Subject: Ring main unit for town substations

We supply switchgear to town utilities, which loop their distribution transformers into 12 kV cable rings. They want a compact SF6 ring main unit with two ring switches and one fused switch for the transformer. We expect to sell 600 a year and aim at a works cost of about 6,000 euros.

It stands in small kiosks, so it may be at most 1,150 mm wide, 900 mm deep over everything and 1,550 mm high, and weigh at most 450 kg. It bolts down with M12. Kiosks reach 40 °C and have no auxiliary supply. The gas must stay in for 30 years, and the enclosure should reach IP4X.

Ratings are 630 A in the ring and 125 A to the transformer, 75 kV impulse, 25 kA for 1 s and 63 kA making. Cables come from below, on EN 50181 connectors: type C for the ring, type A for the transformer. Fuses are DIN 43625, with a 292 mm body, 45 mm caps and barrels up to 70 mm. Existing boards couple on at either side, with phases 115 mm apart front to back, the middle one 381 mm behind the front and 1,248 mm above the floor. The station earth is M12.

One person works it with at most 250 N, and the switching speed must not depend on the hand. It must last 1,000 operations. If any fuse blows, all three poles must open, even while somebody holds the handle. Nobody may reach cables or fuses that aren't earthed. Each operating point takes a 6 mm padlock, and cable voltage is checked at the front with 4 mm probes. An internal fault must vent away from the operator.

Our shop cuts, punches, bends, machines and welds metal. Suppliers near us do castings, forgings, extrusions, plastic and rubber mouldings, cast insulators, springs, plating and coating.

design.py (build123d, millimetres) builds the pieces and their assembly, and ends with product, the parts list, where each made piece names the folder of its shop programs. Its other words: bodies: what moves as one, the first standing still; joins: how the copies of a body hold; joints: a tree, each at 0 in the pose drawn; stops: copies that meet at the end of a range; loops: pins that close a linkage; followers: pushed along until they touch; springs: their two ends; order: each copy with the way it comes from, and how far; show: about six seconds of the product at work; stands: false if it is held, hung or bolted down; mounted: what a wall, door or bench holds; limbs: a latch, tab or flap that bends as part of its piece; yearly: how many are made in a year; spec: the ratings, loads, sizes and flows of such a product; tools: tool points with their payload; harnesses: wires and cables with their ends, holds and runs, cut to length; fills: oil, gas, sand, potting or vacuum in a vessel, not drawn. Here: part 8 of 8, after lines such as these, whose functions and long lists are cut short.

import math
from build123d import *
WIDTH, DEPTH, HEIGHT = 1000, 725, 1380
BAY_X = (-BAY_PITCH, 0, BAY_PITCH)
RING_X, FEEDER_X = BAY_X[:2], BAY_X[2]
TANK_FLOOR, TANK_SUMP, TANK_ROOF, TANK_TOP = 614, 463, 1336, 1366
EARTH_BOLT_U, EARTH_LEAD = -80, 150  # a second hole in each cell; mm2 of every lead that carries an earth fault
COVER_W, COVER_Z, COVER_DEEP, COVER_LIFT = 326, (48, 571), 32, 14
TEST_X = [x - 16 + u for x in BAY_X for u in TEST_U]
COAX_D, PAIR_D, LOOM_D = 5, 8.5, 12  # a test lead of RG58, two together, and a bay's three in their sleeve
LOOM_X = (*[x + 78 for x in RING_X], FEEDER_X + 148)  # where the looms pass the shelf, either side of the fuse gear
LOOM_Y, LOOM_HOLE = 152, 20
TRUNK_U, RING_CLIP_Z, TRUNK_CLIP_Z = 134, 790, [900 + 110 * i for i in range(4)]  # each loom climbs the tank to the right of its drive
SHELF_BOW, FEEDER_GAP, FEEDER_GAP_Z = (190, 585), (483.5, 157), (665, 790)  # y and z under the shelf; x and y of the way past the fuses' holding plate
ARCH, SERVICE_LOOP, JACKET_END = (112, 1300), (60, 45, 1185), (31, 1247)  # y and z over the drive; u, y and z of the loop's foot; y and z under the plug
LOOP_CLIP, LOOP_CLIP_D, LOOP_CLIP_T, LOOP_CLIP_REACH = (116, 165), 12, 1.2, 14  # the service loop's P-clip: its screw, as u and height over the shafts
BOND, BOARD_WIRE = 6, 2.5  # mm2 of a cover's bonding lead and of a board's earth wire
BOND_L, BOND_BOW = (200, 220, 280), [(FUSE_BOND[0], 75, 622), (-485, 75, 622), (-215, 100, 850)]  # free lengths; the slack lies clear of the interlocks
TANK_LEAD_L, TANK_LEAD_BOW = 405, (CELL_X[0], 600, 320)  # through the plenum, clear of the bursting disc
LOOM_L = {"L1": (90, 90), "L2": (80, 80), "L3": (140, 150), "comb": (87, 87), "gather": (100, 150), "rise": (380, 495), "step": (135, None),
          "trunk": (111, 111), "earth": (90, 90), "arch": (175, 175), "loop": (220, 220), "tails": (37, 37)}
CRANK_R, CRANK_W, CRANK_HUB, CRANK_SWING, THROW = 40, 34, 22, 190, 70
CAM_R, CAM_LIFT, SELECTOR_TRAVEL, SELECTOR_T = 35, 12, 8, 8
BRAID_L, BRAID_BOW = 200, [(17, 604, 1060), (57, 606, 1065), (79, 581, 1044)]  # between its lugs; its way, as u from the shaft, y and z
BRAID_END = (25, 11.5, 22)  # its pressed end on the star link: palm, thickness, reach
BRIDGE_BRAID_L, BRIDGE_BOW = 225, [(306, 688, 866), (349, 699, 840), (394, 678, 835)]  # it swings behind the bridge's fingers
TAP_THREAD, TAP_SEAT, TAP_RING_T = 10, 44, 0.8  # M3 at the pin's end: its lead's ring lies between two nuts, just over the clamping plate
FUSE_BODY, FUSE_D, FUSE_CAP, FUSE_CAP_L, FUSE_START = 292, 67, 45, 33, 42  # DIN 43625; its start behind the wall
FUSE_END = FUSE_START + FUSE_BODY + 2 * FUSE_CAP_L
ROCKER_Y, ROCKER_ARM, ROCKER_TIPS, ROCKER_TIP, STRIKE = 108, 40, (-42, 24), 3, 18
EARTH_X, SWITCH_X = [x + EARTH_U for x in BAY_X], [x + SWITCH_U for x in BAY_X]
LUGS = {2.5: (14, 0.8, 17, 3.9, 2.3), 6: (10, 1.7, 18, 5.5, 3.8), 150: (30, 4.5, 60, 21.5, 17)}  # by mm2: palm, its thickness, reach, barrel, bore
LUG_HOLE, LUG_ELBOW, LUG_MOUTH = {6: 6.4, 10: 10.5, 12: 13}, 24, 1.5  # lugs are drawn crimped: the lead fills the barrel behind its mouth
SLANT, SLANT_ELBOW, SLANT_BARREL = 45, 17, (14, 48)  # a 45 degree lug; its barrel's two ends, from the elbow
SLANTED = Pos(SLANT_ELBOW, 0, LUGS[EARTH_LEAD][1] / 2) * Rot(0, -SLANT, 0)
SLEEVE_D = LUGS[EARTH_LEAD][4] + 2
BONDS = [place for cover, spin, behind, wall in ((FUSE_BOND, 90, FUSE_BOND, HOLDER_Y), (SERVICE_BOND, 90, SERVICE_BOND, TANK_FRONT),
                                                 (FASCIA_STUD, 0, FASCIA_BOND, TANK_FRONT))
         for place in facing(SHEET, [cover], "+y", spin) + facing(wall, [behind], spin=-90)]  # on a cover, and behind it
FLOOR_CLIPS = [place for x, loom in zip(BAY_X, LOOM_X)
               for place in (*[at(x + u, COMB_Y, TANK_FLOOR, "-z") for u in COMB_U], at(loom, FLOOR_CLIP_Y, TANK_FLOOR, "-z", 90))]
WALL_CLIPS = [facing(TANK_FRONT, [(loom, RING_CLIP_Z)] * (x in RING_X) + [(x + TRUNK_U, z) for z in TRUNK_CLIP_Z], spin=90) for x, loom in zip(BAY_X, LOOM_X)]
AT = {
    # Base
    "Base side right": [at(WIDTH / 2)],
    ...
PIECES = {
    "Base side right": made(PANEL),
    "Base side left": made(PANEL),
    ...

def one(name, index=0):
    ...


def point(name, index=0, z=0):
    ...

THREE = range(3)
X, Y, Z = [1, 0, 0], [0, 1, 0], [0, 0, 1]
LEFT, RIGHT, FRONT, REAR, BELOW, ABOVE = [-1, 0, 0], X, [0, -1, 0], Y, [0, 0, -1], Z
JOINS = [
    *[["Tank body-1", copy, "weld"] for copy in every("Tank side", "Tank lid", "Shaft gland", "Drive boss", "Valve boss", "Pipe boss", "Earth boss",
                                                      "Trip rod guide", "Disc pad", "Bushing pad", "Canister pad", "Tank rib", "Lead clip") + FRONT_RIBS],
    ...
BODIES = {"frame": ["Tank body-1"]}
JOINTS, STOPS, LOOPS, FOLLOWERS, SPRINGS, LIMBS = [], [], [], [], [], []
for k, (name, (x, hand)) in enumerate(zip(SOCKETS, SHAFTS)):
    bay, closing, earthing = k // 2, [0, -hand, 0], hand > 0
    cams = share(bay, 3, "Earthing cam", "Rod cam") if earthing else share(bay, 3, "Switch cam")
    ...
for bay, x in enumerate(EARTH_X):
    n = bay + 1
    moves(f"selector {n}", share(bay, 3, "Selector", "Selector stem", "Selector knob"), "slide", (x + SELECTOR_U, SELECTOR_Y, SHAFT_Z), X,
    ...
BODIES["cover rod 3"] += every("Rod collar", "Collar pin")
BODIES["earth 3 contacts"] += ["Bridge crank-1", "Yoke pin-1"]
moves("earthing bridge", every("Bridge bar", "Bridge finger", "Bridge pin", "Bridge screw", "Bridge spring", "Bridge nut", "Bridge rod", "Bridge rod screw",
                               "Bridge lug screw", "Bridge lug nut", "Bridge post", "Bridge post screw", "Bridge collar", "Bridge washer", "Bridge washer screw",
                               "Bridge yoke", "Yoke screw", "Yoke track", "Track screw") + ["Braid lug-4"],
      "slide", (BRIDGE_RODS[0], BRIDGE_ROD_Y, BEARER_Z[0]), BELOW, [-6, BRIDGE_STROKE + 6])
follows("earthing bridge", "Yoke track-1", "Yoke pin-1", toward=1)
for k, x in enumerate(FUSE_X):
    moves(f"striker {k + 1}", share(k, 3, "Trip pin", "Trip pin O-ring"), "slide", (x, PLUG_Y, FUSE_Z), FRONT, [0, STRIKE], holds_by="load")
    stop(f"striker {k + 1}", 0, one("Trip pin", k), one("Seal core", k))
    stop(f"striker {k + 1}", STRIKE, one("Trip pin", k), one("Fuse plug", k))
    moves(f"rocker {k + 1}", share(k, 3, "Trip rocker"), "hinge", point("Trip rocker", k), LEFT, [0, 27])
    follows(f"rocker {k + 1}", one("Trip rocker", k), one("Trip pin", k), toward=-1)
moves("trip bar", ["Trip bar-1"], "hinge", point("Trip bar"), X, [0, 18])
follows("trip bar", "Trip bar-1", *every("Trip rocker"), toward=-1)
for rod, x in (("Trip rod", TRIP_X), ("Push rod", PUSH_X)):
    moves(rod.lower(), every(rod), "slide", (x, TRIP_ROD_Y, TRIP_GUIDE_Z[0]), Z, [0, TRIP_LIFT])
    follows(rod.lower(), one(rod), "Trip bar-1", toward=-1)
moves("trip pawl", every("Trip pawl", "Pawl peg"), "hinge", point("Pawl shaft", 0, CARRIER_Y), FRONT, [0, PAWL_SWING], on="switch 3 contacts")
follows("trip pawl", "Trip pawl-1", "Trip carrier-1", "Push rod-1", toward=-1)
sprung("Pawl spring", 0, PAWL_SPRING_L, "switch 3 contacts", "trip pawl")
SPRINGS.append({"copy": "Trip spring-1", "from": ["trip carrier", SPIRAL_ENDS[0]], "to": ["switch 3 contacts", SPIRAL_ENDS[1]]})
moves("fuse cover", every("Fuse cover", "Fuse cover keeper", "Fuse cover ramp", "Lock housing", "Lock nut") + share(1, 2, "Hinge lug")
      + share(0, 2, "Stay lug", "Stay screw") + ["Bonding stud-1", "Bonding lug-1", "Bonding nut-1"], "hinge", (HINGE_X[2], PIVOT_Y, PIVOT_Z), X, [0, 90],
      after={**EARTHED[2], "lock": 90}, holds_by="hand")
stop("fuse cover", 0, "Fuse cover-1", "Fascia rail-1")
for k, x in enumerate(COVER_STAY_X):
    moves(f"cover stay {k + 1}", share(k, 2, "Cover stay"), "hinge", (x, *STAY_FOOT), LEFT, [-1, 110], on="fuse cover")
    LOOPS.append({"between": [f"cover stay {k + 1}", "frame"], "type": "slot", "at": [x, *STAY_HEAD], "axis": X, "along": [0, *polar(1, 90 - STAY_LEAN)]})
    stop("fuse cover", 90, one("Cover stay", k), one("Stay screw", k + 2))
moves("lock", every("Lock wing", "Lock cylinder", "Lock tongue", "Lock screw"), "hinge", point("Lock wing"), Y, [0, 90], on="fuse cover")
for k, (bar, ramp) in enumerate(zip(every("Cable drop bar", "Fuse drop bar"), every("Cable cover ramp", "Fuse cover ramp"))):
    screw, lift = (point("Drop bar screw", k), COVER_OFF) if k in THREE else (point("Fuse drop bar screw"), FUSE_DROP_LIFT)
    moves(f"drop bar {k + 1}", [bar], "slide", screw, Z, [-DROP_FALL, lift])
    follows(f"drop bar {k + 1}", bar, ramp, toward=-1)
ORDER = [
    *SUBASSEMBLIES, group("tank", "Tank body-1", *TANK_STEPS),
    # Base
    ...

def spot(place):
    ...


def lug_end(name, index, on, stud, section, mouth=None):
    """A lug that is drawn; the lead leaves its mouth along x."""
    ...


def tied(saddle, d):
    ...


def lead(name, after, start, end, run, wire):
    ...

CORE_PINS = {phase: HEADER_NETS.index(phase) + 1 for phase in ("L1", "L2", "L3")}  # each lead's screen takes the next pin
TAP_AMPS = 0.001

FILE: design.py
def test_loom(bay):
    x, loom, clip = BAY_X[bay], LOOM_X[bay], AT["Loop clip"][bay] * Pos(0, 0, LOOP_CLIP_D / 2 + LOOP_CLIP_T)
    feeder, stud, (u, y, z) = x == FEEDER_X, len(BONDS) + bay, SERVICE_LOOP
    free = {run: lengths[feeder] for run, lengths in LOOM_L.items()}
    ends = {phase: {"on": one("Screen pin nut", k), "by": "ring M3", "at": point("Screen pin", k, TAP_SEAT), "out": FRONT, "row": Z}
            for k, phase in enumerate(CORE_PINS, 3 * bay)}
    ends["earth"] = lug_end("Board earth lug", bay, one("Bonding stud", stud), 6, BOARD_WIRE)
    ends["tails"] = {"by": "strip", "at": [TEST_X[3 * bay + 1], *JACKET_END], "along": Z}
    ends["plug"] = {"board": one("Coupling board", bay), "ref": "J1", "fitted_in_place": True, "keyed": f"coding key at pole {bay + 1}"}
    walls = {f"wall {k + 1}": {**tied(saddle, LOOM_D), "after": "@shelf"} for k, saddle in enumerate(WALL_CLIPS[bay])}
    holds = {f"floor {k + 1}": tied(FLOOR_CLIPS[3 * bay + k], d) for k, d in enumerate((COAX_D, PAIR_D, LOOM_D))} | walls
    holds["loop"] = {"by": one("Loop clip", bay), "at": spot(clip), "along": BELOW, "after": one("Loop clip screw", bay)}
    *lower, top = list(walls)[-len(TRUNK_CLIP_Z):]
    trunk = ["floor 3", free["rise"], [loom, *SHELF_BOW], [loom, LOOM_Y, TANK_FLOOR],
             *([[*FEEDER_GAP, high] for high in FEEDER_GAP_Z] if feeder else ["wall 1", free["step"]]),
             *[step for wall in lower for step in (wall, free["trunk"])], top, free["arch"], [x + TRUNK_U, *ARCH],
             "loop", free["loop"], [x + u, y, z], "tails"]
    runs = [["L1", free["L1"], "floor 1", free["comb"], "floor 2", free["gather"], "floor 3"], ["L2", free["L2"], "floor 2"], ["L3", free["L3"], "floor 3"],
            {"via": trunk, "cover": "braid"}, ["earth", free["earth"], top], ["tails", free["tails"], "plug"]]
    # The braided sleeve is the wrap-round kind, put on after threading. Where the jackets end, each lead goes on as its core and its twisted, sleeved screen
    cores = [[phase, f"tails.{pin}", f"plug.{pin}", "0.5 mm2 white", TAP_AMPS] for phase, pin in CORE_PINS.items()]
    screens = [["GND", f"tails.{pin + 1}", f"plug.{pin + 1}", "0.75 mm2 black", TAP_AMPS] for pin in CORE_PINS.values()]
    return {"name": f"Test leads {bay + 1}", "after": one("Bonding nut", stud), "ends": ends, "holds": holds, "runs": runs,
            "wires": [["GND", "earth.1", "plug.1", f"{BOARD_WIRE} mm2 flex green-yellow"], *cores, *screens],
            "cables": [{"kind": "RG58 coax 1x0.5", "d": COAX_D, "from": phase, "to": "tails", "cores": [[phase, "1", str(pin), "white", TAP_AMPS]]}
                       for phase, pin in CORE_PINS.items()]}


# The braids are bare tinned rope of 0.1 mm strands, which bears a bend of one diameter for the earthing switches' 1000 operations
BRAID, EARTH_CABLE, BOND_WIRE = f"{EARTH_LEAD} mm2 flex bare grey braid", f"{EARTH_LEAD} mm2 flex green-yellow", f"{BOND} mm2 flex green-yellow"
PRESSED_MOUTH, SLANT_MOUTH = Pos(BRAID_END[2], 0, SLEEVE_D / 2 + 0.1), SLANTED * Pos(SLANT_BARREL[1])
ANGLE_MOUTH = Pos(LUG_ELBOW, 0, LUGS[EARTH_LEAD][2]) * Rot(0, -90, 0)


def bonding_lead(name, k):
    ends = [lug_end("Bonding lug", i, one("Bonding stud", i), 6, BOND) for i in (2 * k + 1, 2 * k)]
    return lead(name, one("Bonding nut", 2 * k + 1), *ends, [BOND_L[k], list(BOND_BOW[k])], BOND_WIRE)


HARNESSES = [
    *[test_loom(bay) for bay in THREE],
    *[lead(f"Earthing braid {bay + 1}", one("Braid nut", bay), lug_end("Star lug", bay, one("Star link", bay), 10, EARTH_LEAD, PRESSED_MOUTH),
           lug_end("Braid lug", bay, "Earth collector-1", 10, EARTH_LEAD, SLANT_MOUTH), [BRAID_L, *[[x + u, y, z] for u, y, z in BRAID_BOW]], BRAID)
      for bay, x in enumerate(EARTH_X)],
    lead("Bridge braid", "Braid nut-5", lug_end("Braid lug", 3, "Bridge bar-1", 10, EARTH_LEAD, SLANT_MOUTH),
         lug_end("Bridge lug", 0, "Earth collector-1", 10, EARTH_LEAD, ANGLE_MOUTH), [BRIDGE_BRAID_L, *map(list, BRIDGE_BOW)], BRAID),
    lead("Tank earth lead", "Tank lead bolt-1", lug_end("Tank earth lug", 0, "Earth stud-1", 12, EARTH_LEAD),
         lug_end("Tank earth lug", 1, "Cell back-1", 12, EARTH_LEAD), [TANK_LEAD_L, list(TANK_LEAD_BOW)], EARTH_CABLE),
    *[bonding_lead(f"{cover} bond", k) for k, cover in enumerate(("Fuse cover", "Service cover", "Fascia"))],
]


def all_bays(joint, value):
    return {joint.format(n): value for n in (1, 2, 3)}


SHOW = [
    {"move": all_bays("switch {}", CRANK_SWING), "seconds": 0.7},
    {"move": {"striker 2": STRIKE}, "seconds": 0.2},
    {"move": {"switch 3 contacts": -THROW}, "seconds": 0.2},
    {"move": all_bays("switch {}", THROW), "seconds": 0.4},
    {"move": {**all_bays("switch {}", 0), "switch 3 contacts": 0}, "seconds": 0.3},
    {"move": all_bays("selector {}", SELECTOR_TRAVEL), "seconds": 0.3},
    {"move": all_bays("earth {}", CRANK_SWING), "seconds": 0.8},
    {"move": {"lock": 90, **all_bays("cable cover {}.slide", COVER_LIFT)}, "seconds": 0.5},
    {"move": all_bays("cable cover {}.turn", 60), "seconds": 1.4},
    {"move": {"fuse cover": 90}, "seconds": 1.6},
]

product = {
    "name": "SF6 ring main unit, 12 kV, two ring switches and a switch-fuse feeder",
    "yearly": 600,
    "pieces": {name: entry if "bought" in entry else {"folder": name.lower().replace(" ", "_"), **entry} for name, entry in PIECES.items()},
    "bodies": BODIES, "joins": JOINS, "joints": JOINTS, "stops": STOPS, "loops": LOOPS, "followers": FOLLOWERS, "springs": SPRINGS,
    "limbs": LIMBS, "harnesses": HARNESSES, "order": ORDER, "show": SHOW,
    "fills": [{"in": "Tank body-1", "of": "SF6 gas", "litres": 380}],
    "stands": False, "mounted": ["Base side left-1", "Base side right-1"],
    "spec": {
        "size": [WIDTH, None, HEIGHT],
        "grams": 380000,
        "volts": 12000, "amps": 630, "hz": 50, "ka": 25, "bil_kv": 75, "watts_lost": 400, "cooling": "natural", "ip": "IP4X",
        "mates": [["Ring bushing-1", "cone C"], ["Ring bushing-5", "cone C"], ["Feeder bushing-2", "cone A"], ["Fuse-2", "HV fuse 292"],
                  ["Rear fuse clip-2", "HV clips 292", point("Fuse", 1, (FUSE_START + FUSE_END) / 2), Y], ["Earth bolt-2", "stud M12"]],
        "swap": {"pull": FRONT, "grip": "Fuse plug-2", "release": "fuse cover", "live": False, "tools": True},
        "loads": [{"in": "Tank body-1", "bar": 0.5}],
    },
}
